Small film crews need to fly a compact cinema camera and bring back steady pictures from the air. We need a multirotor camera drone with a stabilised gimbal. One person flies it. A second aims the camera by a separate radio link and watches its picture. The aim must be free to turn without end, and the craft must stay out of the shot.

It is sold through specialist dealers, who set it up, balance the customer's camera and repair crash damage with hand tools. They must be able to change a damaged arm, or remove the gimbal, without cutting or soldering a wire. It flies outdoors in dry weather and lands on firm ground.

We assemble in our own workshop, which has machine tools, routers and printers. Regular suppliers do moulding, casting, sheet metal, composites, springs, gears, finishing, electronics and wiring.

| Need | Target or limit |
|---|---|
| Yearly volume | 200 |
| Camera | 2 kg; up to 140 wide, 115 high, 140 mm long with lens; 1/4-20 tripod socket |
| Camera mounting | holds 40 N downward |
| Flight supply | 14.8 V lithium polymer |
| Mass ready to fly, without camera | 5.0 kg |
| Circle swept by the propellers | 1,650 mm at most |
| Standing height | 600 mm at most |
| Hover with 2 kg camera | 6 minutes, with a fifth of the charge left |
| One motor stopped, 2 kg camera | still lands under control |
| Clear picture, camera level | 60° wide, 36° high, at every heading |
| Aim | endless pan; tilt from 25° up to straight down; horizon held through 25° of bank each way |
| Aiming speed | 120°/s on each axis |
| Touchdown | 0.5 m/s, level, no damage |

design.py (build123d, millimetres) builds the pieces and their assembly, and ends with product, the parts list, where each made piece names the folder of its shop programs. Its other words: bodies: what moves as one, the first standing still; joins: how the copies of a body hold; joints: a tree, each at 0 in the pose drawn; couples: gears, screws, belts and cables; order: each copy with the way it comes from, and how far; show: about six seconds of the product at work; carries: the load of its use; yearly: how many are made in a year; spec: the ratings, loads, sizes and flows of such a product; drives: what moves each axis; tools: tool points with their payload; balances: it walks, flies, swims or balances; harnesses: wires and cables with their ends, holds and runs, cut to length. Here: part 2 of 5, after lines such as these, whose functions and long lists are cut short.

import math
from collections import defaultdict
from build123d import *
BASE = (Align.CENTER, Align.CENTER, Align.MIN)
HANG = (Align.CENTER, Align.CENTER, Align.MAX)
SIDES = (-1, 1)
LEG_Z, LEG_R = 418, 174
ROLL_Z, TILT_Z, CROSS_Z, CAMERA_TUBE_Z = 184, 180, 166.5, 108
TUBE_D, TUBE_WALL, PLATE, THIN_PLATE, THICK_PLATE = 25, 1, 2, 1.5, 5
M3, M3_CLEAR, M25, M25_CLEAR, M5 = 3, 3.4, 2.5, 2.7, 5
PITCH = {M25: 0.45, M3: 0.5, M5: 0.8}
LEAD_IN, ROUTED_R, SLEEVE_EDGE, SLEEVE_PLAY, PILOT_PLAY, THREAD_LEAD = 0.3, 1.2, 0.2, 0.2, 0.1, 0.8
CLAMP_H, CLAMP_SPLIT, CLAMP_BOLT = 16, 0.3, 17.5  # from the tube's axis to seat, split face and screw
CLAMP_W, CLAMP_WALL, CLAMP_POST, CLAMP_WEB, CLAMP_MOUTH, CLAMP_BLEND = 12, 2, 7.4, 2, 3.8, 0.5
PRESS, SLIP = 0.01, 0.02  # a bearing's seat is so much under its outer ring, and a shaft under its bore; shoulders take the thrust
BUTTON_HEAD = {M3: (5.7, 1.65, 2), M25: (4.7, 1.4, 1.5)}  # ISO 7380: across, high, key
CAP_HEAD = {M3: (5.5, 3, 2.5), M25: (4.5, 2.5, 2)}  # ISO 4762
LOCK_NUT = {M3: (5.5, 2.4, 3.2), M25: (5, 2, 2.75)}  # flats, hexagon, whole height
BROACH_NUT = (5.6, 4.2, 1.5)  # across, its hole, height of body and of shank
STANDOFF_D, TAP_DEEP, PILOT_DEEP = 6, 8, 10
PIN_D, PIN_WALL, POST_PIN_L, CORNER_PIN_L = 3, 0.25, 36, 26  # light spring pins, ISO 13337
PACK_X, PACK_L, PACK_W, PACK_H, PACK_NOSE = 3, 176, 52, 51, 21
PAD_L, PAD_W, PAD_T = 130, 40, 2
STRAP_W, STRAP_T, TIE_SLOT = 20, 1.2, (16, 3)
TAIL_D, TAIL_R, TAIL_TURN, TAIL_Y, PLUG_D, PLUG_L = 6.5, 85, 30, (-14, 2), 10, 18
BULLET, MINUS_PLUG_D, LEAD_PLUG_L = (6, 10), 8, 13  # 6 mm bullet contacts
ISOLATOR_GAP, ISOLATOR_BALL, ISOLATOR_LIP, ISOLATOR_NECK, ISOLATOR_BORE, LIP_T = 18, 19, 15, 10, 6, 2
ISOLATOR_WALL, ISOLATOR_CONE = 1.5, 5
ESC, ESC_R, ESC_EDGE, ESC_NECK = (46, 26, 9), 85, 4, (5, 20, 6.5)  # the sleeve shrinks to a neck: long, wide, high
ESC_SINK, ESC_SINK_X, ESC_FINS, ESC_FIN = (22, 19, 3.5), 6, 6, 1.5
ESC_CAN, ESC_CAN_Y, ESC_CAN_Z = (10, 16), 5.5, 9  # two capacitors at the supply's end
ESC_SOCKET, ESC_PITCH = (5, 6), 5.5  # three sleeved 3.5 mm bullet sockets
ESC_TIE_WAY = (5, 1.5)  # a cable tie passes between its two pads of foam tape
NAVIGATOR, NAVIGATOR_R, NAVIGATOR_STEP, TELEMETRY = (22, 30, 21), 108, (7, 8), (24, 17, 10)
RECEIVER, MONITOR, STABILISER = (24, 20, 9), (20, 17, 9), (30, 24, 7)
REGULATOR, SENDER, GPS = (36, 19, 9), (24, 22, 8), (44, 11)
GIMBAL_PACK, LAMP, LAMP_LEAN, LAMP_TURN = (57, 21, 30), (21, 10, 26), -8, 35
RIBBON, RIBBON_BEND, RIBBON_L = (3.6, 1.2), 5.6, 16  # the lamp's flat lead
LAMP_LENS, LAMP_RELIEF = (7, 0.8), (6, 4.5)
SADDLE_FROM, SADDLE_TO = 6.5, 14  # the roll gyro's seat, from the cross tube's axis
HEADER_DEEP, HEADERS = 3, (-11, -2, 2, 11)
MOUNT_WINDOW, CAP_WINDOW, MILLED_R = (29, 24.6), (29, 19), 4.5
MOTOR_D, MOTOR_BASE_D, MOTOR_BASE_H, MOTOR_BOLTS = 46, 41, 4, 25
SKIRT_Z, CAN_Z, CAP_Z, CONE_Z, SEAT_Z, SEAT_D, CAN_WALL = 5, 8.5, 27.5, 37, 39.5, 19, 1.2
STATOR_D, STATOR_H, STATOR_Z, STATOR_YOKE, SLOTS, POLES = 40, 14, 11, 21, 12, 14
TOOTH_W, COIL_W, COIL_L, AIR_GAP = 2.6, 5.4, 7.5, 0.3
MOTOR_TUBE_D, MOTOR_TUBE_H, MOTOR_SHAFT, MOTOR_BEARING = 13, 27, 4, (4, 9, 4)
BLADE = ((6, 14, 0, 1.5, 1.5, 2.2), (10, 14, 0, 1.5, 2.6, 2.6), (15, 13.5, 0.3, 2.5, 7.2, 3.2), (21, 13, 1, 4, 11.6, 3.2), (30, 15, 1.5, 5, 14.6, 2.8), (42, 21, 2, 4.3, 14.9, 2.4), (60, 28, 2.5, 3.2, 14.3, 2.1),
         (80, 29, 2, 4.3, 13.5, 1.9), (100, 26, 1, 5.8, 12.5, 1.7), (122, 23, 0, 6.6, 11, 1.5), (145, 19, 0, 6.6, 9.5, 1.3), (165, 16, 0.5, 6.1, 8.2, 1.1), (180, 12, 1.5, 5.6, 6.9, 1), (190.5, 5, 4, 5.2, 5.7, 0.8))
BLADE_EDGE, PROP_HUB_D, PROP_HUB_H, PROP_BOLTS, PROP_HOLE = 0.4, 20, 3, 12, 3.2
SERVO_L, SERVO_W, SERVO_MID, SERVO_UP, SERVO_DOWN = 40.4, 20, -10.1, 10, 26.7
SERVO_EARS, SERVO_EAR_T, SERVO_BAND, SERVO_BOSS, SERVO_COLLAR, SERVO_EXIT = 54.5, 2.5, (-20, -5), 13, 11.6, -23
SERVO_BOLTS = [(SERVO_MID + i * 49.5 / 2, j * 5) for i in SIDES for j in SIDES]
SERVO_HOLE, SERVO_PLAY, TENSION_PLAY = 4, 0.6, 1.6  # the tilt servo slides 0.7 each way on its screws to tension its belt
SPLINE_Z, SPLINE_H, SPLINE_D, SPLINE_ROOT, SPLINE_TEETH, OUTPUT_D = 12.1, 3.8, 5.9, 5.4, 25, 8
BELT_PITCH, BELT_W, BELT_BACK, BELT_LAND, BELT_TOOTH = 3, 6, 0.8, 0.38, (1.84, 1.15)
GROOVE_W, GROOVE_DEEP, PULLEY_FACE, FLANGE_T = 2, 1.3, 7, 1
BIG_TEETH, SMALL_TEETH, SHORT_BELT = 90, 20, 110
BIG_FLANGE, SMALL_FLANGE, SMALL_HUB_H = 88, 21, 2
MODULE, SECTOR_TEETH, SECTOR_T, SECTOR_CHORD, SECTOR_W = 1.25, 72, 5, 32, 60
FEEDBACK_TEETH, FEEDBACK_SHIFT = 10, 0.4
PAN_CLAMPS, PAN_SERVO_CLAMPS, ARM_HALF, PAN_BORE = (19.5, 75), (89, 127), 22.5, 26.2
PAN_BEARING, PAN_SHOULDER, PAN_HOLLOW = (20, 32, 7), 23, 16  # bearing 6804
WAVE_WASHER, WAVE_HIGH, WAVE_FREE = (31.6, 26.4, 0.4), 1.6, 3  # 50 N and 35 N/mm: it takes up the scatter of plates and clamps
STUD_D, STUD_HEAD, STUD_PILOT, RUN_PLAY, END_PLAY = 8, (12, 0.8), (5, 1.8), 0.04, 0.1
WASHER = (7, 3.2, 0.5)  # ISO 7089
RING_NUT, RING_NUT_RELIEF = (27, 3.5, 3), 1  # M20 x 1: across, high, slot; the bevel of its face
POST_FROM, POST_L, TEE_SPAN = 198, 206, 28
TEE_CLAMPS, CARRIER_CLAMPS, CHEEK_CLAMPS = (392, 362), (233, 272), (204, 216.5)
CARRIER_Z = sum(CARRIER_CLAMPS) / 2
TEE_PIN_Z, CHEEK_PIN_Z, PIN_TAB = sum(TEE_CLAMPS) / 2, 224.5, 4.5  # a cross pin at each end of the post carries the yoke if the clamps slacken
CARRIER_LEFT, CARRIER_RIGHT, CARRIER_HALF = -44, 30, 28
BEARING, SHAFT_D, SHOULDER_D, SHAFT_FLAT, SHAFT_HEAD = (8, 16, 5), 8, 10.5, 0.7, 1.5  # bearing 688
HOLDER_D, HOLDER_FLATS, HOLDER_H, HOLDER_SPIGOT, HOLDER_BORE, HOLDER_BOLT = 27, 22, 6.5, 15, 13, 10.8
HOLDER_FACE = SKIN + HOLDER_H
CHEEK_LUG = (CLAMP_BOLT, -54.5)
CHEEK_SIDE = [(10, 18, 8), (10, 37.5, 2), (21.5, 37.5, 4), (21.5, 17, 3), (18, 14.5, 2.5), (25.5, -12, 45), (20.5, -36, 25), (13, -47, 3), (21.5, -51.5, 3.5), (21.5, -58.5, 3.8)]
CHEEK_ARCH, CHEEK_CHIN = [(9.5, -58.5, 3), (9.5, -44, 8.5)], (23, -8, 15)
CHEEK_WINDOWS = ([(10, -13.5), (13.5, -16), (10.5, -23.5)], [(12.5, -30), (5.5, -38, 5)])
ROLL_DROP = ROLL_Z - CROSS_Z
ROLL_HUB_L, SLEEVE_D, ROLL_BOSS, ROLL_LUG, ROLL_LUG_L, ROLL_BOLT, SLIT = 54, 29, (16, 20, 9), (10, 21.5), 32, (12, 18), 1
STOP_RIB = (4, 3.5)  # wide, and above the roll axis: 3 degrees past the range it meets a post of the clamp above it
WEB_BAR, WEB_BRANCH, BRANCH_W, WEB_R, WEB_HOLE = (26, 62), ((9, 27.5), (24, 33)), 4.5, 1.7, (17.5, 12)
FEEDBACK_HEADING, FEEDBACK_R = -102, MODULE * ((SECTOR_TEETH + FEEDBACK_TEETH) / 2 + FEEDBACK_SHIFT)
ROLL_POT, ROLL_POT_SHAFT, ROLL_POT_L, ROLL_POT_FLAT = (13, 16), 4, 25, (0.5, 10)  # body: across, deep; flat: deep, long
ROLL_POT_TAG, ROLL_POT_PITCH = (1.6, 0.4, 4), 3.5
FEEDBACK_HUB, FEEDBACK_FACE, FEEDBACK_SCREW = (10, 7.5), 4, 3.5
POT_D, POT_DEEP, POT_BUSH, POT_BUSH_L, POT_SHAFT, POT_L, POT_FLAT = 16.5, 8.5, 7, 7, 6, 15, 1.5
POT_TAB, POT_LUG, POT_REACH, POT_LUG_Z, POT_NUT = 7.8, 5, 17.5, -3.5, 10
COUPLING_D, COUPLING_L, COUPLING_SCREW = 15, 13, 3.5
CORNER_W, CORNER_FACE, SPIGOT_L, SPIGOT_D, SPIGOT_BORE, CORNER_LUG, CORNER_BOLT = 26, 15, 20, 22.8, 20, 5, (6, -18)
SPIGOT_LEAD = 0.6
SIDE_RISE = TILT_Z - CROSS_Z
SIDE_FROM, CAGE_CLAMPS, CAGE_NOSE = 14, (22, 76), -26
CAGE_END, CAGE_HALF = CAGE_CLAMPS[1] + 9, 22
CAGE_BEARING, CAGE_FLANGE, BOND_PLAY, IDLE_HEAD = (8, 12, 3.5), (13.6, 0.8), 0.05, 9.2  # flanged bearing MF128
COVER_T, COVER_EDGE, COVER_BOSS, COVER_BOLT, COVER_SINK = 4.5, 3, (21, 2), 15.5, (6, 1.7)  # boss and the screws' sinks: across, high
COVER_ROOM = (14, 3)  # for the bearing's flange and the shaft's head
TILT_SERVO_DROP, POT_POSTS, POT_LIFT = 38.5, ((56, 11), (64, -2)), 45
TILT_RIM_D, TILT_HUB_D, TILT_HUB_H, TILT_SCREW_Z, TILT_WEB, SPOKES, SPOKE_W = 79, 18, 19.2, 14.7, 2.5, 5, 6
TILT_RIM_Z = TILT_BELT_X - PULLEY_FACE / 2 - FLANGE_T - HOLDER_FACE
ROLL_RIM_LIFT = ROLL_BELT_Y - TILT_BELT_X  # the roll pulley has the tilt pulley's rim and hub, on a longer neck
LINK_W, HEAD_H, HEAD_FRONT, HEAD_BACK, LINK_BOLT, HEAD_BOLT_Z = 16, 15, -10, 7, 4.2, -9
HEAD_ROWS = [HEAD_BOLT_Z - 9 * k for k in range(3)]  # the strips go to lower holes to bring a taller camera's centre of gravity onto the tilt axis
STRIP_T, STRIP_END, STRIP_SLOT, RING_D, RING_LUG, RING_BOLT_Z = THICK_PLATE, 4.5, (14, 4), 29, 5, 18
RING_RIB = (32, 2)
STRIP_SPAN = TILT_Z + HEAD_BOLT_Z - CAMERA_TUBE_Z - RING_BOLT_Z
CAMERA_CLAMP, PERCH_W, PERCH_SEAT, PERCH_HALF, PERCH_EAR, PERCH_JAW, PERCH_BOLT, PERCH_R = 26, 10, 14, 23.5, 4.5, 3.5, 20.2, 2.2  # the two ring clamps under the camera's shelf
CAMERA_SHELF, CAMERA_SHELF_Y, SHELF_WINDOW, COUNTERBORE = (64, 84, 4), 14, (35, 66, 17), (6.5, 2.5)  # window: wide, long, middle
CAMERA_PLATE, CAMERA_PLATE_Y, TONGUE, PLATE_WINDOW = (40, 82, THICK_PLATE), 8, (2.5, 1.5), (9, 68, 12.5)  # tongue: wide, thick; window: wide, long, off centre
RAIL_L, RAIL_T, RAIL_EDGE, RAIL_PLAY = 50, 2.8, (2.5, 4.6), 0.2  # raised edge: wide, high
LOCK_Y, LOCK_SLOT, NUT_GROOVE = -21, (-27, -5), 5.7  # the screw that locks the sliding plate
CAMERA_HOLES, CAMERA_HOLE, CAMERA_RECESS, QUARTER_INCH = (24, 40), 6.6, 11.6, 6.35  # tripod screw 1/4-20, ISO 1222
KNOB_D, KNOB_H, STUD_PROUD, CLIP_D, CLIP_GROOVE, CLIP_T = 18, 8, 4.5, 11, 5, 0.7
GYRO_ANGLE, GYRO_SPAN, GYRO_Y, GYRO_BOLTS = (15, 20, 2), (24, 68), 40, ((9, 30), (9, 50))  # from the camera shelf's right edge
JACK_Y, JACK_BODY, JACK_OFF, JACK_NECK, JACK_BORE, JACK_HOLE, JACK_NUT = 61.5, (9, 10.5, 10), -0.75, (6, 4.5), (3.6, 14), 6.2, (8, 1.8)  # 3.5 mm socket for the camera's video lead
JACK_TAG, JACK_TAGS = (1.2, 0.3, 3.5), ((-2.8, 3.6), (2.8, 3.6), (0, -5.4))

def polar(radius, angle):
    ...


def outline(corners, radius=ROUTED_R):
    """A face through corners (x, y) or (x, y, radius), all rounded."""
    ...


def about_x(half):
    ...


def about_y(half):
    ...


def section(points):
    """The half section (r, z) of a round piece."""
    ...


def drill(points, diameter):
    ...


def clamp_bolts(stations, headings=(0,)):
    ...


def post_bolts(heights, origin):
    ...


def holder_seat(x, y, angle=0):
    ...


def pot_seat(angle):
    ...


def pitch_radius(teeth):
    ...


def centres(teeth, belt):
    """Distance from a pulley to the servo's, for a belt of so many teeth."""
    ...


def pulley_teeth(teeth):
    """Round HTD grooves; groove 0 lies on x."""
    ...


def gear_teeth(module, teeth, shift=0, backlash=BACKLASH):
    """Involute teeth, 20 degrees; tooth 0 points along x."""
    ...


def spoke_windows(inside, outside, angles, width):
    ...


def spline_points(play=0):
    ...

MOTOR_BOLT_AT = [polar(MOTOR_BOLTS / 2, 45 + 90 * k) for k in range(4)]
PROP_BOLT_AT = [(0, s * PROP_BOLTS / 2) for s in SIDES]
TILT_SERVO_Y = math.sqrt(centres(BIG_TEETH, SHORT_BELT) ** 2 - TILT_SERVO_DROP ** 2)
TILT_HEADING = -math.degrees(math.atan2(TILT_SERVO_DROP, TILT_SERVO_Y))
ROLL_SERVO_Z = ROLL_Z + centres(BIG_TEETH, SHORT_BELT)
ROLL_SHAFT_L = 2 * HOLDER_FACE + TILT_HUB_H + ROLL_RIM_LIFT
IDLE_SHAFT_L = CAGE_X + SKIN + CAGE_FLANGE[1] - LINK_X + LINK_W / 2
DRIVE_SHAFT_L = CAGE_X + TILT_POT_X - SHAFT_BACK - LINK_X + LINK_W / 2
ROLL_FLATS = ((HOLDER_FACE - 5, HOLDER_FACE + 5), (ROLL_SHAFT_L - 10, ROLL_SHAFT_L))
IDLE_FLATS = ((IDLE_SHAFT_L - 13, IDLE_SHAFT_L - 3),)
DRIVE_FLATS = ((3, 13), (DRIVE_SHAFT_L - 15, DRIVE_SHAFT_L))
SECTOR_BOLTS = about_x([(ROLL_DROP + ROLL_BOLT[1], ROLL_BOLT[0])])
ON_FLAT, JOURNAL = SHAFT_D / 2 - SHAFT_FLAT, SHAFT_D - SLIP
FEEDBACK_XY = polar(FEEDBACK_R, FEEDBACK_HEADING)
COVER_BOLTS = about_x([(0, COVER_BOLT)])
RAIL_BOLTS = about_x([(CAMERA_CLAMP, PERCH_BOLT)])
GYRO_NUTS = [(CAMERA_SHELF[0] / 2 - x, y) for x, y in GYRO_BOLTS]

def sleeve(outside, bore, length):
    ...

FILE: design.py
# ---- Post and roll stage
def make_tee_plate():
    end, foot = TEE_SPAN + CLAMP_W / 2, TEE_CLAMPS[1] - LEG_Z - CLAMP_W / 2
    with BuildPart() as part:
        with BuildSketch():
            add(outline(about_y([(end, ARM_HALF), (end, -ARM_HALF), (ARM_HALF, -end), (ARM_HALF, foot)]), 5))
            SlotOverall(TEE_SPAN + 10, 20, mode=Mode.SUBTRACT)
        extrude(amount=PLATE)
        drill(clamp_bolts((-TEE_SPAN, TEE_SPAN)) + post_bolts(TEE_CLAMPS, LEG_Z), M3_CLEAR)
        drill([(0, TEE_PIN_Z - LEG_Z)], PIN_D)
    return part.part


def make_carrier_plate():
    notch = about_y([(PIN_TAB + 2, -CARRIER_HALF, 2), (PIN_TAB + 2, CHEEK_PIN_Z + PIN_TAB + 2 - CARRIER_Z, 3)])
    with BuildPart() as part:
        with BuildSketch():
            add(outline([(CARRIER_LEFT, -CARRIER_HALF), (CARRIER_LEFT, CARRIER_HALF), (CARRIER_RIGHT, CARRIER_HALF), (CARRIER_RIGHT, -CARRIER_HALF), *notch], 4))
            RectangleRounded(2 * CLAMP_BOLT, CARRIER_HALF, 3, mode=Mode.SUBTRACT)
        extrude(amount=PLATE)
        drill(post_bolts(CARRIER_CLAMPS, CARRIER_Z), M3_CLEAR)
    return part.part


def make_roll_servo_plate():
    with BuildPart() as part:
        with BuildSketch():
            with Locations((0, SERVO_MID)):
                RectangleRounded(2 * ARM_HALF, SERVO_EARS + 4, 5)
                RectangleRounded(SERVO_W + SERVO_PLAY, SERVO_L + SERVO_PLAY, ROUTED_R, mode=Mode.SUBTRACT)
            with Locations(*about_y([(ARM_HALF - 4.5, CARRIER_Z - ROLL_SERVO_Z)])):  # for cable ties
                SlotOverall(*TIE_SLOT, rotation=90, mode=Mode.SUBTRACT)
        extrude(amount=PLATE)
        drill(post_bolts(CARRIER_CLAMPS, ROLL_SERVO_Z) + [(y, x) for x, y in SERVO_BOLTS], M3_CLEAR)
    return part.part


def make_front_cheek():
    with BuildPart() as part:
        with BuildSketch():
            add(outline(about_y(CHEEK_SIDE + CHEEK_ARCH)))
            for window in CHEEK_WINDOWS:
                add(outline(about_y(window)), mode=Mode.SUBTRACT)
        extrude(amount=PLATE)
        holder_seat(0, 0)
        drill(post_bolts(CHEEK_CLAMPS, ROLL_Z) + about_y([CHEEK_LUG]), M3_CLEAR)
    return part.part


def make_rear_cheek():
    """Its tail carries the roll potentiometer, behind the front cheek's left leg."""
    pin, ear, (x, y), r = CHEEK_PIN_Z - ROLL_Z, CHEEK_SIDE[2:5], FEEDBACK_XY, ROLL_POT[0] / 2
    side = [(PIN_TAB, pin + PIN_TAB, 4), (PIN_TAB, ear[0][1], 2), *ear, CHEEK_CHIN]
    with BuildPart() as part:
        with BuildSketch():
            add(outline([*about_y(side[::-1]), (x - r, y - r, r - 1), (x + r - 2, y - r, r - 1)]))
            with Locations(polar(FEEDBACK_R / 2, FEEDBACK_HEADING)):
                Circle(BEARING[1] / 2 + 1, mode=Mode.SUBTRACT)
        extrude(amount=PLATE)
        holder_seat(0, 0)
        drill(post_bolts(CHEEK_CLAMPS, ROLL_Z), M3_CLEAR)
        drill([(0, pin)], PIN_D)
        drill([FEEDBACK_XY], POT_BUSH + PILOT_PLAY)
    return part.part


def make_bearing_holder():
    seat, floor, rim, spigot = (BEARING[1] - PRESS) / 2, HOLDER_H - BEARING[2], HOLDER_D / 2, (HOLDER_SPIGOT - PILOT_PLAY) / 2
    low = 0.2 - PLATE
    with BuildPart() as part:
        revolve(section([(HOLDER_BORE / 2, low), (spigot - LEAD_IN, low), (spigot, low + LEAD_IN), (spigot, 0), (rim, 0), (rim, HOLDER_H - LEAD_IN), (rim - LEAD_IN, HOLDER_H),
                         (seat + LEAD_IN, HOLDER_H), (seat, HOLDER_H - LEAD_IN), (seat, floor), (HOLDER_BORE / 2, floor)]), Axis.Z)
        Box(2 * HOLDER_D, HOLDER_FLATS, 3 * HOLDER_H, mode=Mode.INTERSECT)
        drill(about_y([(HOLDER_BOLT, 0)]), M25_CLEAR)
    return part.part


def make_roll_hub():
    """A slit sleeve on the cross tube (along x), with a boss for the roll shaft and a stop rib above, and the sector's seat below."""
    with BuildPart() as part:
        with BuildSketch(Plane.YZ):
            Circle(SLEEVE_D / 2)
            Rectangle(STOP_RIB[0], ROLL_DROP + STOP_RIB[1], align=(Align.CENTER, Align.MIN))
            fillet(vertices().group_by(Axis.Y)[-2], MILLED_R)
        extrude(amount=ROLL_HUB_L / 2, both=True)
        with BuildSketch(Plane.YZ):
            Circle(SLEEVE_D / 2)
            Rectangle(*ROLL_LUG, align=(Align.CENTER, Align.MAX))
            fillet(vertices().group_by(Axis.Y)[1], MILLED_R)
        extrude(amount=ROLL_LUG_L / 2, both=True)
        with BuildSketch(Plane.YZ):
            add(outline(about_y([(SLEEVE_D / 2, 0, 0), (SLEEVE_D / 2, 5, 4), (ROLL_BOSS[1] / 2, 11.5, 4.5), (ROLL_BOSS[1] / 2, ROLL_DROP + ROLL_BOSS[2], 2)])))
        extrude(amount=ROLL_BOSS[0] / 2, both=True)
        Cylinder(TUBE_D / 2, ROLL_HUB_L, rotation=(0, 90, 0), mode=Mode.SUBTRACT)
        Box(ROLL_HUB_L, SLIT, SLEEVE_D, align=HANG, mode=Mode.SUBTRACT)
        with Locations((0, 0, ROLL_DROP)):
            Cylinder(SHAFT_D / 2, SLEEVE_D, rotation=(90, 0, 0), mode=Mode.SUBTRACT)
            Cylinder(M5 / 2, ROLL_BOSS[2], align=BASE, mode=Mode.SUBTRACT)
        with Locations(*[(s * ROLL_BOLT[0], 0, -ROLL_BOLT[1]) for s in SIDES]):
            Cylinder(M3_CLEAR / 2, ROLL_LUG[0], rotation=(90, 0, 0), align=BASE, mode=Mode.SUBTRACT)
            Cylinder(M3 / 2, ROLL_LUG[0], rotation=(-90, 0, 0), align=BASE, mode=Mode.SUBTRACT)
        with Locations((0, -ROLL_LUG[0] / 2, ROLL_DROP - SECTOR_CHORD)):  # the step that squares the sector
            Box(ROLL_HUB_L, SLEEVE_D, SLEEVE_D, align=(Align.CENTER, Align.MAX, Align.MAX), mode=Mode.SUBTRACT)
    return part.part


def make_roll_sector():
    """It swings with the yoke, and turns the roll potentiometer's pinion."""
    with BuildPart() as part:
        with BuildSketch():
            add(gear_teeth(MODULE, SECTOR_TEETH))
            with Locations((SECTOR_CHORD, 0)):
                Rectangle(SECTOR_W, SECTOR_W, align=(Align.MIN, Align.CENTER), mode=Mode.INTERSECT)
        extrude(amount=SECTOR_T)
        drill(SECTOR_BOLTS, M3_CLEAR)
    return part.part


def make_feedback_pinion():
    across, high = FEEDBACK_HUB
    with BuildPart() as part:
        Cylinder(across / 2, high, align=BASE)
        with BuildSketch(Plane.XY.offset(high)):
            add(gear_teeth(MODULE, FEEDBACK_TEETH, FEEDBACK_SHIFT))
        extrude(amount=FEEDBACK_FACE)
        Hole(ROLL_POT_SHAFT / 2)
        with Locations((0, 0, FEEDBACK_SCREW)):
            Cylinder(M3 / 2, across, rotation=(0, 90, 0), align=BASE, mode=Mode.SUBTRACT)
    return part.part


def make_gyro_saddle():
    with BuildPart() as part:
        with Locations((0, 0, SADDLE_FROM)):
            Box(*STABILISER[:2], SADDLE_TO - SADDLE_FROM, align=BASE)
        Cylinder(TUBE_D / 2, 2 * STABILISER[0], rotation=(0, 90, 0), mode=Mode.SUBTRACT)
    return part.part


def shaft(length, flats, head=0):
    with BuildPart() as part:
        Cylinder(JOURNAL / 2, length, align=BASE)
        if head:
            Cylinder(head / 2, SHAFT_HEAD, align=HANG)
        ends = part.edges().filter_by(GeomType.CIRCLE).sort_by(Axis.Z)
        chamfer([ends[0], ends[-1]], LEAD_IN)
        for start, end in flats:
            with Locations((SHAFT_D - SHAFT_FLAT, 0, start)):
                Box(SHAFT_D, SHAFT_D, end - start, align=BASE, mode=Mode.SUBTRACT)
    return part.part


def make_roll_shaft():
    return shaft(ROLL_SHAFT_L, ROLL_FLATS, SHOULDER_D)


def make_idle_shaft():
    return shaft(IDLE_SHAFT_L, IDLE_FLATS, IDLE_HEAD)


def make_drive_shaft():
    return shaft(DRIVE_SHAFT_L, DRIVE_FLATS)


def make_roll_spacer():
    return sleeve(SHOULDER_D, SHAFT_D + SLEEVE_PLAY, HOLDER_FACE - BEARING[2] - ROLL_BOSS[1] / 2)


def make_pot_coupling():
    with BuildPart() as part:
        Cylinder(COUPLING_D / 2, COUPLING_L, align=BASE)
        chamfer(part.edges().filter_by(GeomType.CIRCLE), LEAD_IN)
        Hole((POT_SHAFT + PILOT_PLAY) / 2)
        Cylinder((SHAFT_D + PILOT_PLAY) / 2, COUPLING_L / 2, align=BASE, mode=Mode.SUBTRACT)
        with Locations((0, 0, COUPLING_SCREW), (0, 0, COUPLING_L - COUPLING_SCREW)):
            Cylinder(M3 / 2, COUPLING_D, rotation=(0, 90, 0), align=BASE, mode=Mode.SUBTRACT)
    return part.part


# ---- Yoke, tilt stage and cradle
def make_yoke_corner():
    """A slit ring on the side tube (along y), with a spigot that is bonded into the cross tube. A pin through both sets the side tubes in one plane."""
    ring, low, chin = SLEEVE_D / 2, -SIDE_RISE - TUBE_D / 2, CORNER_BOLT[1] - 3.5
    with BuildPart() as part:
        with BuildSketch(Plane.XZ):
            add(outline([(ring, ring, ring - 0.5), (-CORNER_FACE, ring, ring - 0.5), (-CORNER_FACE, low, 0), (2 - CORNER_FACE, low, 0), (7 - CORNER_FACE, chin, 5.5), (CORNER_LUG, chin, 1), (CORNER_LUG, -ring, 0), (ring, -ring, 9)]))
            Circle(TUBE_D / 2, mode=Mode.SUBTRACT)
            Rectangle(SLIT, -low, align=(Align.CENTER, Align.MAX), mode=Mode.SUBTRACT)
        extrude(amount=CORNER_W / 2, both=True)
        with BuildSketch(Plane.YZ.offset(-CORNER_FACE)):
            with Locations((0, -SIDE_RISE)):
                Circle(SPIGOT_D / 2)
                Circle(SPIGOT_BORE / 2, mode=Mode.SUBTRACT)
        extrude(amount=-SPIGOT_L)
        chamfer(part.edges().group_by(Axis.X)[0].sort_by(SortBy.RADIUS)[-1], SPIGOT_LEAD)
        drill([(-CORNER_FACE - SPIGOT_L / 2, 0)], PIN_D)
        with Locations(*[(0, s * CORNER_BOLT[0], CORNER_BOLT[1]) for s in SIDES]):
            Cylinder(M3_CLEAR / 2, CORNER_LUG, rotation=(0, 90, 0), align=BASE, mode=Mode.SUBTRACT)
            Cylinder(M3 / 2, TAP_DEEP, rotation=(0, -90, 0), align=BASE, mode=Mode.SUBTRACT)
            Cylinder((M3 - PITCH[M3]) / 2, PILOT_DEEP, rotation=(0, -90, 0), align=BASE, mode=Mode.SUBTRACT)
    return part.part


def cage_face(lower_edge):
    with BuildSketch() as face:
        add(outline([(CAGE_NOSE - 5, -6), (CAGE_NOSE - 5, 6), (-8, CAGE_HALF), (CAGE_END, CAGE_HALF), *lower_edge, (-8, -CAGE_HALF)], 5))
        with Locations((CAGE_CLAMPS[0] + 17, 0)):
            Circle(11, mode=Mode.SUBTRACT)
    return face.sketch


def make_cage_plate():
    with BuildPart() as part:
        extrude(cage_face([(CAGE_END, -CAGE_HALF)]), amount=PLATE)
        drill([(0, 0)], CAGE_BEARING[1] + BOND_PLAY)
        drill([(CAGE_CLAMPS[1] - 14, 0)], 16)
        drill([*clamp_bolts(CAGE_CLAMPS), (CAGE_NOSE, 0), *COVER_BOLTS], M3_CLEAR)
    return part.part


def make_cage_cover():
    """It closes the left cage over the bearing and the shaft's head."""
    with BuildPart() as part:
        Cylinder(CAGE_HALF, COVER_T, align=BASE)
        fillet(part.edges().sort_by(Axis.Z)[-1], COVER_EDGE)
        Cylinder(COVER_BOSS[0] / 2, COVER_T + COVER_BOSS[1], align=BASE)
        fillet(part.edges().sort_by(Axis.Z)[-1], COVER_EDGE / 2)
        Cylinder(COVER_ROOM[0] / 2, COVER_ROOM[1], align=BASE, mode=Mode.SUBTRACT)
        with Locations(*[(x, y, COVER_T) for x, y in COVER_BOLTS]):
            CounterBoreHole(M3_CLEAR / 2, COVER_SINK[0] / 2, COVER_SINK[1])
    return part.part

def make_tilt_drive_plate():
    low, front = -TILT_SERVO_DROP - SERVO_W / 2 - 4, TILT_SERVO_Y + SERVO_MID - SERVO_EARS / 2 - 3
    with BuildPart() as part:
        with BuildSketch():
            add(cage_face([(CAGE_END, low), (front, low), (front - 10, -CAGE_HALF)]))
            with Locations((TILT_SERVO_Y + SERVO_MID, -TILT_SERVO_DROP)):
                RectangleRounded(SERVO_L + TENSION_PLAY, SERVO_W + TENSION_PLAY, ROUTED_R, mode=Mode.SUBTRACT)
        extrude(amount=PLATE)
        holder_seat(0, 0, 90)
        drill([*clamp_bolts(CAGE_CLAMPS), (CAGE_NOSE, 0), *POT_POSTS, *[(TILT_SERVO_Y + x, y - TILT_SERVO_DROP) for x, y in SERVO_BOLTS]], M3_CLEAR)
    return part.part


def make_pot_arm():
    (x1, y1), (x2, y2) = POT_POSTS
    with BuildPart() as part:
        extrude(outline([(-9, -9), (x2 + 6, y2 - 6), (x1 + 5, y1 + 6), (-9, 9)], 5), amount=PLATE)
        pot_seat(0)
        drill(POT_POSTS, M3_CLEAR)
    return part.part


def spoked_pulley(lift, windows):
    """Its neck bears on the bearing's inner ring, and so locates the shaft."""
    rim, high = TILT_RIM_Z + lift, TILT_HUB_H + lift
    with BuildPart() as part:
        with BuildSketch(Plane.XY.offset(rim)):
            Circle(BIG_FLANGE / 2)
        extrude(amount=FLANGE_T)
        with BuildSketch(Plane.XY.offset(rim + FLANGE_T)):
            add(pulley_teeth(BIG_TEETH))
        extrude(amount=PULLEY_FACE)
        with Locations((0, 0, rim + TILT_WEB)):
            Cylinder(TILT_RIM_D / 2, PULLEY_FACE, align=BASE, mode=Mode.SUBTRACT)
        extrude(windows, amount=high, mode=Mode.SUBTRACT)
        Cylinder(SHOULDER_D / 2, rim, align=BASE)
        with Locations((0, 0, rim)):
            Cylinder(TILT_HUB_D / 2, high - rim, align=BASE)
        Hole(SHAFT_D / 2)
        with Locations((0, 0, TILT_SCREW_Z + lift)):
            Cylinder(M5 / 2, TILT_HUB_D, rotation=(0, 90, 0), align=BASE, mode=Mode.SUBTRACT)
    return part.part


def make_tilt_pulley():
    return spoked_pulley(0, spoke_windows(TILT_HUB_D + 6, TILT_RIM_D - 2, range(0, 360, 360 // SPOKES), SPOKE_W))


def make_roll_pulley():
    with BuildSketch() as windows:
        Circle(TILT_RIM_D / 2 - LEAD_IN)
        Rectangle(*WEB_BAR, mode=Mode.SUBTRACT)
        Rectangle(TILT_RIM_D, BRANCH_W, mode=Mode.SUBTRACT)
        for i in SIDES:
            for j in SIDES:
                root, tip = (Vector(i * x, j * y) for x, y in WEB_BRANCH)
                SlotCenterPoint((root + tip) / 2, tip, BRANCH_W, mode=Mode.SUBTRACT)
        offset(amount=-WEB_R)
        offset(amount=WEB_R)
        with Locations(*about_x([(0, WEB_HOLE[0])])):
            Circle(WEB_HOLE[1] / 2)
    return spoked_pulley(ROLL_RIM_LIFT, windows.sketch)


def make_link_head():
    """A block on the tilt shaft, with a tail behind the strip."""
    foot = HEAD_ROWS[-1] - STRIP_END
    tail = [(HEAD_FRONT, foot, 0), (0, foot, 2), (0, HEAD_BOLT_Z - 3, MILLED_R), (HEAD_BACK, HEAD_BOLT_Z - 3, 1)]
    with BuildPart() as part:
        with BuildSketch(Plane.YZ):
            add(outline([*tail, (HEAD_BACK, HEAD_H, 3), (-HEAD_BACK, HEAD_H, 3), (HEAD_FRONT, 0, 5)]))
            Circle(SHAFT_D / 2, mode=Mode.SUBTRACT)
            with Locations((-RING_LUG, HEAD_BOLT_Z + STRIP_END)):  # the strip's seat
                Rectangle(STRIP_T, -foot, align=(Align.MAX, Align.MAX), mode=Mode.SUBTRACT)
        extrude(amount=LINK_W / 2, both=True)
        Cylinder(M5 / 2, HEAD_H, align=BASE, mode=Mode.SUBTRACT)
        with Locations(*[(s * LINK_BOLT, -RING_LUG, z) for z in HEAD_ROWS for s in SIDES]):
            Cylinder(M3 / 2, HEAD_H, rotation=(-90, 0, 0), align=BASE, mode=Mode.SUBTRACT)
    return part.part


def make_link_strip():
    with BuildPart() as part:
        with BuildSketch():
            RectangleRounded(LINK_W, STRIP_SPAN + 2 * STRIP_END - 0.4, 2)
            SlotOverall(*STRIP_SLOT, rotation=90, mode=Mode.SUBTRACT)
        extrude(amount=STRIP_T)
        with GridLocations(2 * LINK_BOLT, STRIP_SPAN, 2, 2):
            Hole(M3_CLEAR / 2)
    return part.part


def make_link_ring():
    top = RING_BOLT_Z + STRIP_END
    with BuildPart() as part:
        for across, wide in ((RING_D, LINK_W), RING_RIB):
            with BuildSketch(Plane.YZ):
                Circle(across / 2)
                Rectangle(2 * RING_LUG, top, align=(Align.CENTER, Align.MIN))
                fillet(vertices().group_by(Axis.Y)[-2], 3.5)
                with Locations((-RING_LUG, RING_BOLT_Z - STRIP_END)):  # the strip's seat
                    Rectangle(RING_D, RING_D, align=(Align.MAX, Align.MIN), mode=Mode.SUBTRACT)
                Circle(TUBE_D / 2, mode=Mode.SUBTRACT)
                Rectangle(SLIT, top, align=(Align.CENTER, Align.MIN), mode=Mode.SUBTRACT)
            extrude(amount=wide / 2, both=True)
        with Locations(*[(s * LINK_BOLT, 0, RING_BOLT_Z) for s in SIDES]):
            Cylinder(M3_CLEAR / 2, RING_D, rotation=(90, 0, 0), align=BASE, mode=Mode.SUBTRACT)
            Cylinder(M3 / 2, RING_D, rotation=(-90, 0, 0), align=BASE, mode=Mode.SUBTRACT)
    return part.part


def make_shelf_clamp():
    """A ribbed ring with a flat top. It is slit at the front, where a screw from below draws it shut."""
    ear = PERCH_SEAT - PERCH_EAR
    with BuildPart() as part:
        for across, wide in ((RING_D, PERCH_W), RING_RIB):
            r = across / 2
            with BuildSketch(Plane.YZ):
                with BuildLine():
                    chin = (-math.sqrt(r ** 2 - PERCH_JAW ** 2), -PERCH_JAW)
                    Polyline((r, 0), (r, ear), (PERCH_HALF, ear), (PERCH_HALF, PERCH_SEAT), (-PERCH_HALF, PERCH_SEAT), (-PERCH_HALF, -PERCH_JAW), chin)
                    ThreePointArc(chin, (0, -r), (r, 0))
                make_face()
                fillet([vertices().sort_by_distance(corner)[0] for corner in (chin, (r, ear))], PERCH_R)
            extrude(amount=wide / 2, both=True)
        Cylinder(TUBE_D / 2, PERCH_W, rotation=(0, 90, 0), mode=Mode.SUBTRACT)
        Box(PERCH_W, RING_D, SLIT, align=(Align.CENTER, Align.MAX, Align.CENTER), mode=Mode.SUBTRACT)
        drill(about_x([(0, PERCH_BOLT)]), M3)
        with Locations((0, -PERCH_BOLT)):
            Cylinder(M3_CLEAR / 2, RING_D, align=HANG, mode=Mode.SUBTRACT)
    return part.part


def make_camera_shelf():
    wide, long, thick = CAMERA_SHELF
    with BuildPart() as part:
        with BuildSketch():
            with Locations((0, CAMERA_SHELF_Y)):
                RectangleRounded(wide, long, 3)
            with Locations((0, SHELF_WINDOW[2])):
                RectangleRounded(*SHELF_WINDOW[:2], 6, mode=Mode.SUBTRACT)
        extrude(amount=thick)
        with Locations(*[(x, y, thick) for x, y in GYRO_NUTS]):  # the nuts lie below the face
            CounterBoreHole(BROACH_NUT[1] / 2, COUNTERBORE[0] / 2, COUNTERBORE[1])
        drill([*about_y(RAIL_BOLTS), (0, LOCK_Y)], M3_CLEAR)
    return part.part


def make_camera_rail():
    """The shelf's raised edge, with a lip that reaches over the sliding plate's tongue."""
    lip, out, under = CAMERA_PLATE[0] / 2 + RAIL_PLAY, CAMERA_SHELF[0] / 2, TONGUE[1] + RAIL_PLAY / 2
    with BuildPart() as part:
        with BuildSketch(Plane.XZ):
            Polygon((lip + TONGUE[0], 0), (out, 0), (out, RAIL_EDGE[1]), (out - RAIL_EDGE[0], RAIL_EDGE[1]), (out - RAIL_EDGE[0], RAIL_T), (lip, RAIL_T), (lip, under), (lip + TONGUE[0], under), align=None)
        extrude(amount=RAIL_L / 2, both=True)
        drill(RAIL_BOLTS, M3_CLEAR)
    return part.part


def make_camera_plate():
    """It slides fore and aft between the rails."""
    wide, long, thick = CAMERA_PLATE
    lock = (0, sum(LOCK_SLOT) / 2), (0, LOCK_SLOT[1])
    with BuildPart() as part:
        with Locations((0, CAMERA_PLATE_Y)):
            Box(wide, long, thick, align=BASE)
        with BuildSketch():
            with Locations((0, CAMERA_PLATE_Y)):
                RectangleRounded(wide + 2 * TONGUE[0], long, 2)
        extrude(amount=TONGUE[1])
        with BuildSketch():
            with Locations(*about_y([(PLATE_WINDOW[2], CAMERA_PLATE_Y)])):
                RectangleRounded(*PLATE_WINDOW[:2], 3)
            SlotCenterPoint(*lock, M3_CLEAR)
        extrude(amount=thick, mode=Mode.SUBTRACT)
        with BuildSketch(Plane.XY.offset(TONGUE[1])):  # grooves for the locking screw's nut, and for the clip that slides onto the camera screw
            SlotCenterPoint(*lock, NUT_GROOVE)
            SlotCenterPoint((0, sum(CAMERA_HOLES) / 2), (0, CAMERA_HOLES[1]), CAMERA_RECESS)
        extrude(amount=thick, mode=Mode.SUBTRACT)
        drill([(0, y) for y in CAMERA_HOLES], CAMERA_HOLE)
    return part.part


def make_gyro_bracket():
    """A length of angle under the camera's shelf, for the tilt gyro and the video socket."""
    wide, high, wall = GYRO_ANGLE
    with BuildPart() as part:
        with BuildSketch(Plane.XZ.offset(-GYRO_SPAN[1])):
            Polygon((0, 0), (wide, 0), (wide, wall), (wall, wall), (wall, high), (0, high), align=None)
        extrude(amount=GYRO_SPAN[1] - GYRO_SPAN[0])
        drill(GYRO_BOLTS, M3_CLEAR)
        with Locations((0, JACK_Y, PERCH_SEAT)):
            Cylinder(JACK_HOLE / 2, wide, rotation=(0, 90, 0), mode=Mode.SUBTRACT)
    return part.part


# ---- Bought: fasteners and bearings
def make_screw(d, length, cap=False):
    across, high, key = (CAP_HEAD if cap else BUTTON_HEAD)[d]
    r = across / 2
    head = [(r, high - 0.25), (r - 0.25, high)] if cap else [(r, 0.3), (0.8 * r, 0.7 * high), (0.45 * r, high)]
    with BuildPart() as part:
        revolve(section([(0, -length), (d / 2, -length), (d / 2, 0), (r, 0), *head, (0, high)]), Axis.Z)
        with BuildSketch(Plane.XY.offset(high)):
            RegularPolygon(key / 2, 6, major_radius=False)
        extrude(amount=-0.6 * high, mode=Mode.SUBTRACT)
    return part.part


def make_set_screw(d, length):
    with BuildPart() as part:
        Cylinder(d / 2, length, align=HANG)
        with BuildSketch():
            RegularPolygon(d / 4, 6, major_radius=False)
        extrude(amount=-0.4 * length, mode=Mode.SUBTRACT)
    return part.part


def make_nut(d, locking=True):
    flats, body, high = LOCK_NUT[d]
    with BuildPart() as part:
        with BuildSketch():
            RegularPolygon(flats / 2, 6, major_radius=False)
        extrude(amount=body)
        if locking:
            Cylinder(flats / 2 - 0.15, high, align=BASE)
        Hole(d / 2)
    return part.part


def make_broach_nut():
    across, hole, high = BROACH_NUT
    with BuildPart() as part:
        Cylinder(across / 2, high, align=BASE)
        Cylinder(hole / 2 + 2 * PRESS, high, align=HANG)
        Hole(M3 / 2)
    return part.part


def make_standoff(length):
    return sleeve(STANDOFF_D, M3, length)


def make_spacer(length):
    return sleeve(STANDOFF_D, M3 + SLEEVE_PLAY, length)


def make_inner_ring(bore, outside, width):
    return sleeve(bore + 0.32 * (outside - bore), bore, width)


def make_outer_ring(bore, outside, width):
    return sleeve(outside, bore + 0.32 * (outside - bore) + 0.2, width)


def make_flanged_ring():
    with BuildPart() as part:
        Cylinder(CAGE_FLANGE[0] / 2, CAGE_FLANGE[1], align=BASE)
        Hole(CAGE_BEARING[1] / 2 - 1)
        add(make_outer_ring(*CAGE_BEARING))
    return part.part


def make_washer():
    with BuildPart() as part:
        Cylinder(WASHER[0] / 2, WASHER[2], align=BASE)
        Hole(WASHER[1] / 2)
    return part.part


def make_ring_nut():
    """Its bevelled face bears on the inner ring alone."""
    across, high, slot = RING_NUT
    with BuildPart() as part:
        revolve(section([(0, 0), (PAN_SHOULDER / 2, 0), (across / 2, RING_NUT_RELIEF), (across / 2, high), (0, high)]), Axis.Z)
        Hole(PAN_BEARING[0] / 2)
        with PolarLocations(across / 2, 4):
            Box(slot, slot, high, align=BASE, mode=Mode.SUBTRACT)
    return part.part


def make_wave_washer():
    outside, bore, thick = WAVE_WASHER
    wave = (WAVE_HIGH - thick) / 2
    edges = [Edge.make_spline([(*polar(d / 2, a), wave + polar(wave, 3 * a)[0]) for a in range(0, 360, 10)], periodic=True) for d in (bore, outside)]
    with BuildPart() as part:
        extrude(Face.make_surface_from_curves(*edges), amount=thick, dir=(0, 0, 1))
    return part.part


def make_spring_pin(length):
    with BuildPart() as part:
        with BuildSketch():
            Circle(PIN_D / 2 + PRESS)
            Circle(PIN_D / 2 - PIN_WALL, mode=Mode.SUBTRACT)
            Rectangle(PIN_D, PIN_WALL, align=(Align.MIN, Align.CENTER), mode=Mode.SUBTRACT)
        extrude(amount=length / 2, both=True)
    return part.part


def make_camera_screw():
    r, groove, top = QUARTER_INCH / 2, TONGUE[1], CAMERA_PLATE[2] + STUD_PROUD
    with BuildPart() as part:
        revolve(section([(0, -KNOB_H), (KNOB_D / 2, -KNOB_H), (KNOB_D / 2, 0), (r, 0), (r, groove), (CLIP_GROOVE / 2, groove), (CLIP_GROOVE / 2, groove + CLIP_T + 0.05),
                         (r, groove + CLIP_T + 0.05), (r, top - 0.8), (r - 0.8, top), (0, top)]), Axis.Z)
        with PolarLocations(KNOB_D / 2 + 0.6, 12):
            Cylinder(1.5, KNOB_H, align=HANG, mode=Mode.SUBTRACT)
    return part.part


def make_e_clip():
    with BuildPart() as part:
        with BuildSketch():
            Circle(CLIP_D / 2)
            Circle(CLIP_GROOVE / 2, mode=Mode.SUBTRACT)
            Rectangle(CLIP_D, 0.82 * CLIP_GROOVE, align=(Align.MIN, Align.CENTER), mode=Mode.SUBTRACT)
        extrude(amount=CLIP_T)
    return part.part


# ---- Bought: the outrunner
def make_motor_base():
    with BuildPart() as part:
        with BuildSketch():
            Circle(MOTOR_BASE_D / 2)
            with PolarLocations(MOTOR_BASE_D / 2, 3, -90, 270):
                Circle(6, mode=Mode.SUBTRACT)
        extrude(amount=MOTOR_BASE_H)
        Cylinder(MOTOR_TUBE_D / 2, MOTOR_TUBE_H, align=BASE)
        Hole(MOTOR_BEARING[1] / 2 - 1)
        for z, align in ((1.5 + MOTOR_BEARING[2], HANG), (MOTOR_TUBE_H - MOTOR_BEARING[2], BASE)):
            with Locations((0, 0, z)):
                Cylinder(MOTOR_BEARING[1] / 2, 2 * MOTOR_BEARING[2], align=align, mode=Mode.SUBTRACT)
        drill(MOTOR_BOLT_AT, M3)
    return part.part


def make_motor_bearing():
    bore, outside, width = MOTOR_BEARING
    return sleeve(outside, bore + 0.04, width)


def make_motor_stator():
    with BuildPart() as part:
        with BuildSketch(Plane.XY.offset(STATOR_Z)):
            Circle(STATOR_D / 2)
            Circle(STATOR_D / 2 - 1.5, mode=Mode.SUBTRACT)
            with PolarLocations(STATOR_D / 2, SLOTS, 180 / SLOTS):
                Rectangle(5, 2, mode=Mode.SUBTRACT)
            with PolarLocations(STATOR_D / 4, SLOTS):
                Rectangle(STATOR_D / 2 - 2, TOOTH_W)
            Circle(STATOR_YOKE / 2)
            Circle(MOTOR_TUBE_D / 2, mode=Mode.SUBTRACT)
        extrude(amount=STATOR_H)
    return part.part


def make_motor_winding():
    turns, inner = COIL_W - TOOTH_W, STATOR_YOKE / 2 + 0.1
    with BuildPart() as coil:
        with BuildSketch(Plane.YZ.offset(inner)):
            with Locations((0, STATOR_Z + STATOR_H / 2)):
                RectangleRounded(COIL_W, STATOR_H + 2 * turns, 2)
                Rectangle(TOOTH_W, STATOR_H, mode=Mode.SUBTRACT)
        extrude(amount=COIL_L)
    with BuildPart() as part:
        with BuildSketch(Plane.XY.offset(STATOR_Z - 2)):  # the wires from coil to coil
            Circle(inner + 2)
            Circle(inner + 0.5, mode=Mode.SUBTRACT)
        extrude(amount=1.5)
        with PolarLocations(0, SLOTS):
            add(coil.part)
    return part.part


def make_motor_bell():
    r, inside, shaft_r, boss = MOTOR_D / 2, MOTOR_D / 2 - CAN_WALL, MOTOR_SHAFT / 2 - 0.02, MOTOR_SHAFT / 2 + 0.8
    with BuildPart() as part:
        revolve(section([(0, 0.5), (boss, 0.5), (boss, 1.45), (shaft_r, 1.45), (shaft_r, MOTOR_TUBE_H + 0.05), (boss, MOTOR_TUBE_H + 0.05), (SEAT_D / 2 - 1, CONE_Z - 4), (SEAT_D / 2, CONE_Z - 1.5),
                         (inside - 2, CAP_Z + 2), (inside, CAP_Z), (r, CAP_Z), (r, CAP_Z + 2), (SEAT_D / 2 + 1.5, CONE_Z), (SEAT_D / 2, CONE_Z), (SEAT_D / 2, SEAT_Z),
                         (shaft_r, SEAT_Z), (shaft_r, SEAT_Z + PROP_HUB_H), (0, SEAT_Z + PROP_HUB_H)]), Axis.Z)
        vent = outline(about_x([(SEAT_D / 2 + 2, 3), (r - 2.5, 6.5)]), 2)
        with BuildSketch(Plane.XY.offset(CAP_Z)):
            with PolarLocations(0, 6, 30):
                add(vent)
        extrude(amount=SEAT_Z, mode=Mode.SUBTRACT)
        with Locations(*[(x, y, SEAT_Z) for x, y in PROP_BOLT_AT]):
            Hole(M3 / 2, 5.5)
    return part.part


def make_motor_can():
    with BuildPart() as part:
        with BuildSketch(Plane.XY.offset(STATOR_Z)):  # the magnets
            Circle(MOTOR_D / 2 - CAN_WALL / 2)
            Circle(STATOR_D / 2 + AIR_GAP, mode=Mode.SUBTRACT)
            with PolarLocations(STATOR_D / 2, POLES):
                Rectangle(8, 2, mode=Mode.SUBTRACT)
        extrude(amount=STATOR_H)
        with BuildSketch(Plane.XY.offset(CAN_Z)):
            Circle(MOTOR_D / 2)
            Circle(MOTOR_D / 2 - CAN_WALL, mode=Mode.SUBTRACT)
        extrude(amount=CAP_Z - CAN_Z)
    return part.part


def make_motor_skirt():
    r, middle = MOTOR_D / 2, (SKIRT_Z + CAN_Z) / 2
    with BuildPart() as part:
        revolve(section([(r - CAN_WALL, SKIRT_Z), (r, SKIRT_Z), (r, middle - 0.4), (r - 0.4, middle), (r, middle + 0.4), (r, CAN_Z), (r - CAN_WALL, CAN_Z)]), Axis.Z)
    return part.part


# ---- Bought: propellers and damper balls
def blade_line(row, hand, side):
    """Points from the trailing to the leading edge: on the back (side 1), the face (-1) or the camber line (0)."""
    radius, chord, swept, trailing, leading, thick = row
    camber = 0.03 * chord * (leading > trailing)
    points = []
    for t, fullness in ((0, 0), (0.25, 0.5), (0.5, 0.92), (0.75, 0.95), (1, 0)):
        z = trailing + (leading - trailing) * t + 4 * camber * t * (1 - t)
        points.append(Vector(radius, hand * (chord * (t - 0.5) - swept), z + side * (BLADE_EDGE + (thick - BLADE_EDGE) * fullness) / 2))
    return points


def blade_section(row, hand):
    back, face = blade_line(row, hand, 1), blade_line(row, hand, -1)
    even = list(range(len(back)))
    return Face(Wire([Edge.make_spline(back, parameters=even), Edge.make_line(back[-1], face[-1]), Edge.make_spline(face[::-1], parameters=even), Edge.make_line(face[0], back[0])]))


def propeller(hand):
    with BuildPart() as blade:
        loft([blade_section(row, hand) for row in BLADE])
    with BuildPart() as part:
        Cylinder(PROP_HUB_D / 2, PROP_HUB_H, align=BASE, rotation=(0, 0, 90))
        with PolarLocations(0, 2):
            add(blade.part)
        drill([(0, 0)], MOTOR_SHAFT)
        drill(PROP_BOLT_AT, PROP_HOLE)
    return part.part


def make_propeller_ccw():
    return propeller(1)


def make_propeller_cw():
    return propeller(-1)


def make_isolator():
    """A hollow ball. Its upper lip is a cone, which leads it through the hub plate."""
    seat, bore, neck, lip = ISOLATOR_GAP / 2, ISOLATOR_BORE / 2, ISOLATOR_NECK / 2, ISOLATOR_LIP / 2
    pole, face = seat - LIP_T, seat + PLATE
    groove = [(lip - 1, pole), (lip, pole), (lip, seat), (neck, seat), (neck, face), (lip, face)]
    tips = {-1: [(lip - 0.5, face + LIP_T), (bore, face + LIP_T)], 1: [(lip, face + 1), (neck - 0.5, face + ISOLATOR_CONE), (bore, face + ISOLATOR_CONE)]}
    with BuildPart() as part:
        with BuildSketch(Plane.XZ):
            with BuildLine():
                for s, tip in tips.items():
                    Polyline(*[(r, s * z) for r, z in (*groove, *tip, (bore, pole), (neck - 0.5, pole))])
                ThreePointArc((lip - 1, pole), (ISOLATOR_BALL / 2, 0), (lip - 1, -pole))
                ThreePointArc((neck - 0.5, pole), (ISOLATOR_BALL / 2 - ISOLATOR_WALL, 0), (neck - 0.5, -pole))
            make_face()
        revolve(axis=Axis.Z)
    return part.part


# ---- Bought: servos, belts and potentiometers
def servo_band():
    with BuildSketch(Plane.XY.offset(SERVO_BAND[0])) as band:
        with Locations((SERVO_MID, 0)):
            RectangleRounded(SERVO_L, SERVO_W, 1.5)
            Rectangle(SERVO_L - 3, SERVO_W - 3, mode=Mode.SUBTRACT)
    return band.sketch


def make_servo_case():
    with BuildPart() as part:
        for z, length, high in ((-SERVO_DOWN, SERVO_L, SERVO_DOWN + SERVO_UP), (0, SERVO_EARS, SERVO_EAR_T)):
            with BuildSketch(Plane.XY.offset(z)):
                with Locations((SERVO_MID, 0)):
                    RectangleRounded(length, SERVO_W, 1.5)
            extrude(amount=high)
        extrude(servo_band(), amount=SERVO_BAND[1] - SERVO_BAND[0], mode=Mode.SUBTRACT)
        Cylinder(SERVO_BOSS / 2, SERVO_COLLAR, align=BASE)
        with Locations((0, 0, SERVO_COLLAR)):
            Hole(OUTPUT_D / 2 + 0.04, OUTPUT_D)
        drill(SERVO_BOLTS, SERVO_HOLE)
    return part.part


def make_servo_heat_sink():
    with BuildPart() as part:
        extrude(servo_band(), amount=SERVO_BAND[1] - SERVO_BAND[0])
    return part.part


def make_servo_output():
    with BuildPart() as part:
        with Locations((0, 0, SPLINE_Z)):
            Cylinder(OUTPUT_D / 2, SPLINE_Z - SERVO_COLLAR + OUTPUT_D - 0.05, align=HANG)
        with BuildSketch(Plane.XY.offset(SPLINE_Z)):
            Polygon(*spline_points(0.04), align=None)
        extrude(amount=SPLINE_H)
        with Locations((0, 0, SPLINE_Z + SPLINE_H)):
            Hole(M3 / 2, 6.5)
    return part.part


def belt_path(teeth, belt, heading):
    """The belt from a pulley at the origin to the servo's on +x. Gives spot(s, out), s along the pitch line from a tooth, and the angle of a tooth on the servo's pulley."""
    r1, r2, span = pitch_radius(teeth), pitch_radius(SMALL_TEETH), centres(teeth, belt)
    a = math.asin((r1 - r2) / span)
    run, wrap = span * math.cos(a), r2 * (math.pi - 2 * a)
    first = r1 * (math.pi / 2 - a + math.radians(heading)) % BELT_PITCH

    def spot(s, out):
        s = (s + first) % (belt * BELT_PITCH)
        if s < run:
            return (r1 + out) * math.sin(a) + s * math.cos(a), (r1 + out) * math.cos(a) - s * math.sin(a)
        if s < run + wrap:
            t = math.pi / 2 - a - (s - run) / r2
            return span + (r2 + out) * math.cos(t), (r2 + out) * math.sin(t)
        if s < 2 * run + wrap:
            s -= run + wrap
            return span + (r2 + out) * math.sin(a) - s * math.cos(a), -(r2 + out) * math.cos(a) - s * math.sin(a)
        t = a - math.pi / 2 - (s - 2 * run - wrap) / r1
        return (r1 + out) * math.cos(t), (r1 + out) * math.sin(t)

    marks = [s - first for s in (0, run, run + wrap / 2, run + wrap, 2 * run + wrap, run + (wrap + belt * BELT_PITCH) / 2)]
    return spot, marks, math.degrees(math.pi / 2 - a - (first - run) / r2)


def timing_belt(teeth, belt, heading):
    spot, marks, _ = belt_path(teeth, belt, heading)
    back, half = [spot(s, BELT_BACK) for s in marks], BELT_TOOTH[0] / 2
    inside = []
    for s in (k * BELT_PITCH for k in range(belt)):
        inside.append(Edge.make_three_point_arc(spot(s - half, -BELT_LAND), spot(s, -BELT_LAND - BELT_TOOTH[1]), spot(s + half, -BELT_LAND)))
        inside.append(Edge.make_line(spot(s + half, -BELT_LAND), spot(s + BELT_PITCH - half, -BELT_LAND)))
    with BuildPart() as part:
        with BuildLine() as loop:
            Line(back[0], back[1])
            ThreePointArc(back[1], back[2], back[3])
            Line(back[3], back[4])
            ThreePointArc(back[4], back[5], back[0])
        extrude(Face(loop.wire(), [Wire(inside)]).moved(Pos(0, 0, -BELT_W / 2)), amount=BELT_W, dir=(0, 0, 1))
    return part.part


def make_roll_belt():
    return timing_belt(BIG_TEETH, SHORT_BELT, 0)


def make_tilt_belt():
    return timing_belt(BIG_TEETH, SHORT_BELT, TILT_HEADING - 90)


def make_pot_body():
    with BuildPart() as part:
        Cylinder(POT_D / 2, POT_DEEP, align=HANG)
        Cylinder(POT_BUSH / 2, POT_BUSH_L, align=BASE)
        with Locations((0, 2.5 - POT_REACH / 2, POT_LUG_Z + 0.9)):
            Box(3 * POT_LUG - 1, POT_REACH - 5, 1.4)
        with Locations(*[(k * POT_LUG, -POT_REACH / 2, POT_LUG_Z) for k in (-1, 0, 1)]):
            Box(2.2, POT_REACH, 0.5)
        with Locations((-POT_TAB, 0, 0.5)):
            Box(0.9, 2.2, 2)
        Cylinder(POT_SHAFT / 2 + 0.05, POT_BUSH_L, align=BASE, mode=Mode.SUBTRACT)
    return part.part


def make_pot_shaft():
    with BuildPart() as part:
        with Locations((0, 0, POT_L)):
            Cylinder(POT_SHAFT / 2, POT_L - 0.1, align=HANG)
            with Locations((POT_SHAFT - POT_FLAT, 0)):
                Box(POT_SHAFT, POT_SHAFT, POT_BUSH_L, align=HANG, mode=Mode.SUBTRACT)
    return part.part


def make_roll_pot_body():
    with BuildPart() as part:
        Cylinder(ROLL_POT[0] / 2, ROLL_POT[1], align=HANG)
        Cylinder(POT_BUSH / 2, POT_BUSH_L, align=BASE)
        with Locations(*[(k * ROLL_POT_PITCH, 0, -ROLL_POT[1]) for k in (-1, 0, 1)]):
            Box(*ROLL_POT_TAG, align=HANG)
        Cylinder((ROLL_POT_SHAFT + RUN_PLAY) / 2, POT_BUSH_L, align=BASE, mode=Mode.SUBTRACT)
    return part.part


def make_roll_pot_shaft():
    with BuildPart() as part:
        with Locations((0, 0, ROLL_POT_L)):
            Cylinder((ROLL_POT_SHAFT - SLIP) / 2, ROLL_POT_L - END_PLAY, align=HANG)
            with Locations((ROLL_POT_SHAFT - ROLL_POT_FLAT[0], 0)):
                Box(ROLL_POT_SHAFT, ROLL_POT_SHAFT, ROLL_POT_FLAT[1], align=HANG, mode=Mode.SUBTRACT)
    return part.part


def make_panel_nut(bore, flats, high):
    with BuildPart() as part:
        with BuildSketch(Plane.XY.offset(PLATE)):
            RegularPolygon(flats / 2, 6, major_radius=False)
            Circle(bore / 2, mode=Mode.SUBTRACT)
        extrude(amount=high)
    return part.part


def make_video_socket():
    with BuildPart() as part:
        with Locations((0, JACK_OFF)):
            Box(*JACK_BODY, align=HANG)
        Cylinder(JACK_NECK[0] / 2, JACK_NECK[1], align=BASE)
        with Locations((0, 0, JACK_NECK[1])):
            Hole(JACK_BORE[0] / 2, JACK_BORE[1])
        with Locations(*[(x, y, -JACK_BODY[2]) for x, y in JACK_TAGS]):
            Box(*JACK_TAG, align=HANG)
    return part.part


# ---- Bought: packs, straps and cased electronics
def make_case(size, radius=2):
    with BuildPart() as part:
        with BuildSketch():
            RectangleRounded(*size[:2], radius)
        extrude(amount=size[2])
        chamfer(part.edges().group_by(Axis.Z)[-1], 0.8)
    return part.part


def make_speed_controller():
    """A board in shrink sleeve, with two capacitors at the supply's end and a finned heat sink on top."""
    long, wide, high = ESC
    shoulder = Plane.YZ.offset(long / 2 - ESC_NECK[0])
    with BuildPart() as can:
        Cylinder(ESC_CAN[0] / 2, ESC_CAN[1], rotation=(0, 90, 0), align=BASE)
        fillet(can.edges().filter_by(GeomType.CIRCLE), 1.5)
    with BuildPart() as part:
        with BuildSketch(shoulder) as sleeved:
            with Locations((0, high / 2)):
                RectangleRounded(wide, high, ESC_EDGE)
        with BuildSketch(Plane.YZ.offset(long / 2)):
            with Locations((0, high / 2)):
                RectangleRounded(*ESC_NECK[1:], ESC_EDGE - 1)
        loft()
        extrude(sleeved.sketch, amount=ESC_NECK[0] - long)
        with Locations(*[(1 - long / 2, s * ESC_CAN_Y, ESC_CAN_Z) for s in SIDES]):
            add(can.part)
        with Locations((ESC_SINK_X, 0)):
            Box(ESC_TIE_WAY[0], wide, ESC_TIE_WAY[1], align=BASE, mode=Mode.SUBTRACT)
        with Locations((ESC_SINK_X, 0, high - 1)):
            Box(*ESC_SINK[:2], 2, align=BASE)
            with GridLocations(0, (ESC_SINK[1] - ESC_FIN) / (ESC_FINS - 1), 1, ESC_FINS):
                Box(ESC_SINK[0], ESC_FIN, ESC_SINK[2] + 1, align=BASE)
    return part.part


def make_phase_socket():
    with BuildPart() as part:
        Cylinder(ESC_SOCKET[0] / 2, ESC_SOCKET[1], rotation=(0, 90, 0), align=BASE)
        chamfer(part.edges().filter_by(GeomType.CIRCLE), 0.5)
    return part.part


def make_navigator():
    """Two boards in one case, with a row of pin headers on its step."""
    long, wide, high = NAVIGATOR
    deep, drop = NAVIGATOR_STEP
    with BuildPart() as part:
        add(make_case(NAVIGATOR))
        with Locations((long / 2, 0, high)):
            Box(2 * deep, wide, drop, align=HANG, mode=Mode.SUBTRACT)
        with Locations(((long - deep) / 2, 0, high - drop)):
            with GridLocations(0, 5, 1, 5):
                Box(deep - 2, 2.6, drop - 1, align=BASE)
    return part.part


def make_stabiliser():
    with BuildPart() as part:
        add(make_case(STABILISER))
        with Locations(*[(x, 0, STABILISER[2]) for x in HEADERS]):  # four sunk servo headers
            Box(3.2, 8.4, HEADER_DEEP, align=HANG, mode=Mode.SUBTRACT)
    return part.part

def make_gps():
    with BuildPart() as part:
        Cylinder(GPS[0] / 2, GPS[1], align=BASE)
        fillet(part.edges().sort_by(Axis.Z)[-1], 4)
    return part.part


def make_status_lamp():
    wide, deep, high = LAMP
    with BuildPart() as case:
        with BuildSketch(Plane.XZ):
            RectangleRounded(wide, high, 4, align=(Align.CENTER, Align.MAX))
        extrude(amount=deep / 2, both=True)
        chamfer(case.faces().filter_by(Axis.Y).edges(), 1)
        with Locations((0, -deep / 2, -high / 2)):
            Cone(LAMP_LENS[0] / 2, LAMP_LENS[0] / 2 - 1, LAMP_LENS[1], rotation=(90, 0, 0), align=BASE)
        Cone(LAMP_RELIEF[0] / 2, LAMP_RELIEF[0] / 2 - 0.3, LAMP_RELIEF[1], align=BASE)
    with BuildPart() as part:
        with BuildSketch(Plane.YZ):  # its lead, which is taped to the hub plate
            with BuildLine():
                FilletPolyline((RIBBON_BEND + RIBBON_L, RIBBON[1] / 2), (0, RIBBON[1] / 2), (0, -2 * RIBBON_BEND), radius=RIBBON_BEND)
            trace(line_width=RIBBON[1])
        extrude(amount=RIBBON[0] / 2, both=True)
        with Locations(Pos(0, 0, RIBBON[1] / 2 - RIBBON_BEND) * Rot(0, LAMP_LEAN, LAMP_TURN)):
            add(case.part)
    return part.part


def make_flight_pack():
    with BuildPart() as part:
        with BuildSketch(Plane.XZ):
            add(outline([(-PACK_L / 2, 0, PACK_NOSE), (PACK_L / 2, 0), (PACK_L / 2, PACK_H), (-PACK_L / 2, PACK_H, PACK_NOSE)], 6))
        extrude(amount=PACK_W / 2, both=True)
        fillet(part.faces().filter_by(Axis.Y).edges(), 4)
    return part.part


def make_pack_tail():
    """The pack's short sleeved lead."""
    with BuildPart() as part:
        with BuildLine():
            bend = JernArc((0, 0), (1, 0), TAIL_R, -TAIL_TURN)
        with BuildSketch(Plane.YZ):
            Circle(TAIL_D / 2)
        sweep(path=bend)
    return part.part


def make_bullet(across, length, male):
    """One half of a connector in its housing; its lead enters at the origin."""
    with BuildPart() as part:
        Cylinder(across / 2, length, rotation=(0, 90, 0), align=BASE)
        chamfer(part.edges().filter_by(GeomType.CIRCLE), 0.5)
        with Locations((length, 0)):
            Cylinder(BULLET[0] / 2 + PRESS * male, 2 * BULLET[1], rotation=(0, 90, 0), mode=Mode.ADD if male else Mode.SUBTRACT)
    return part.part


def strap(inside, width, thick):
    with BuildPart() as part:
        with BuildSketch(Plane.YZ):
            add(inside)
            offset(amount=thick)
            add(inside, mode=Mode.SUBTRACT)
        extrude(amount=width / 2, both=True)
    return part.part


def make_battery_strap():
    return strap(outline(about_y([(PACK_W / 2, -PLATE - PAD_T, 0.5), (PACK_W / 2, PACK_H, 4)])), STRAP_W, STRAP_T)
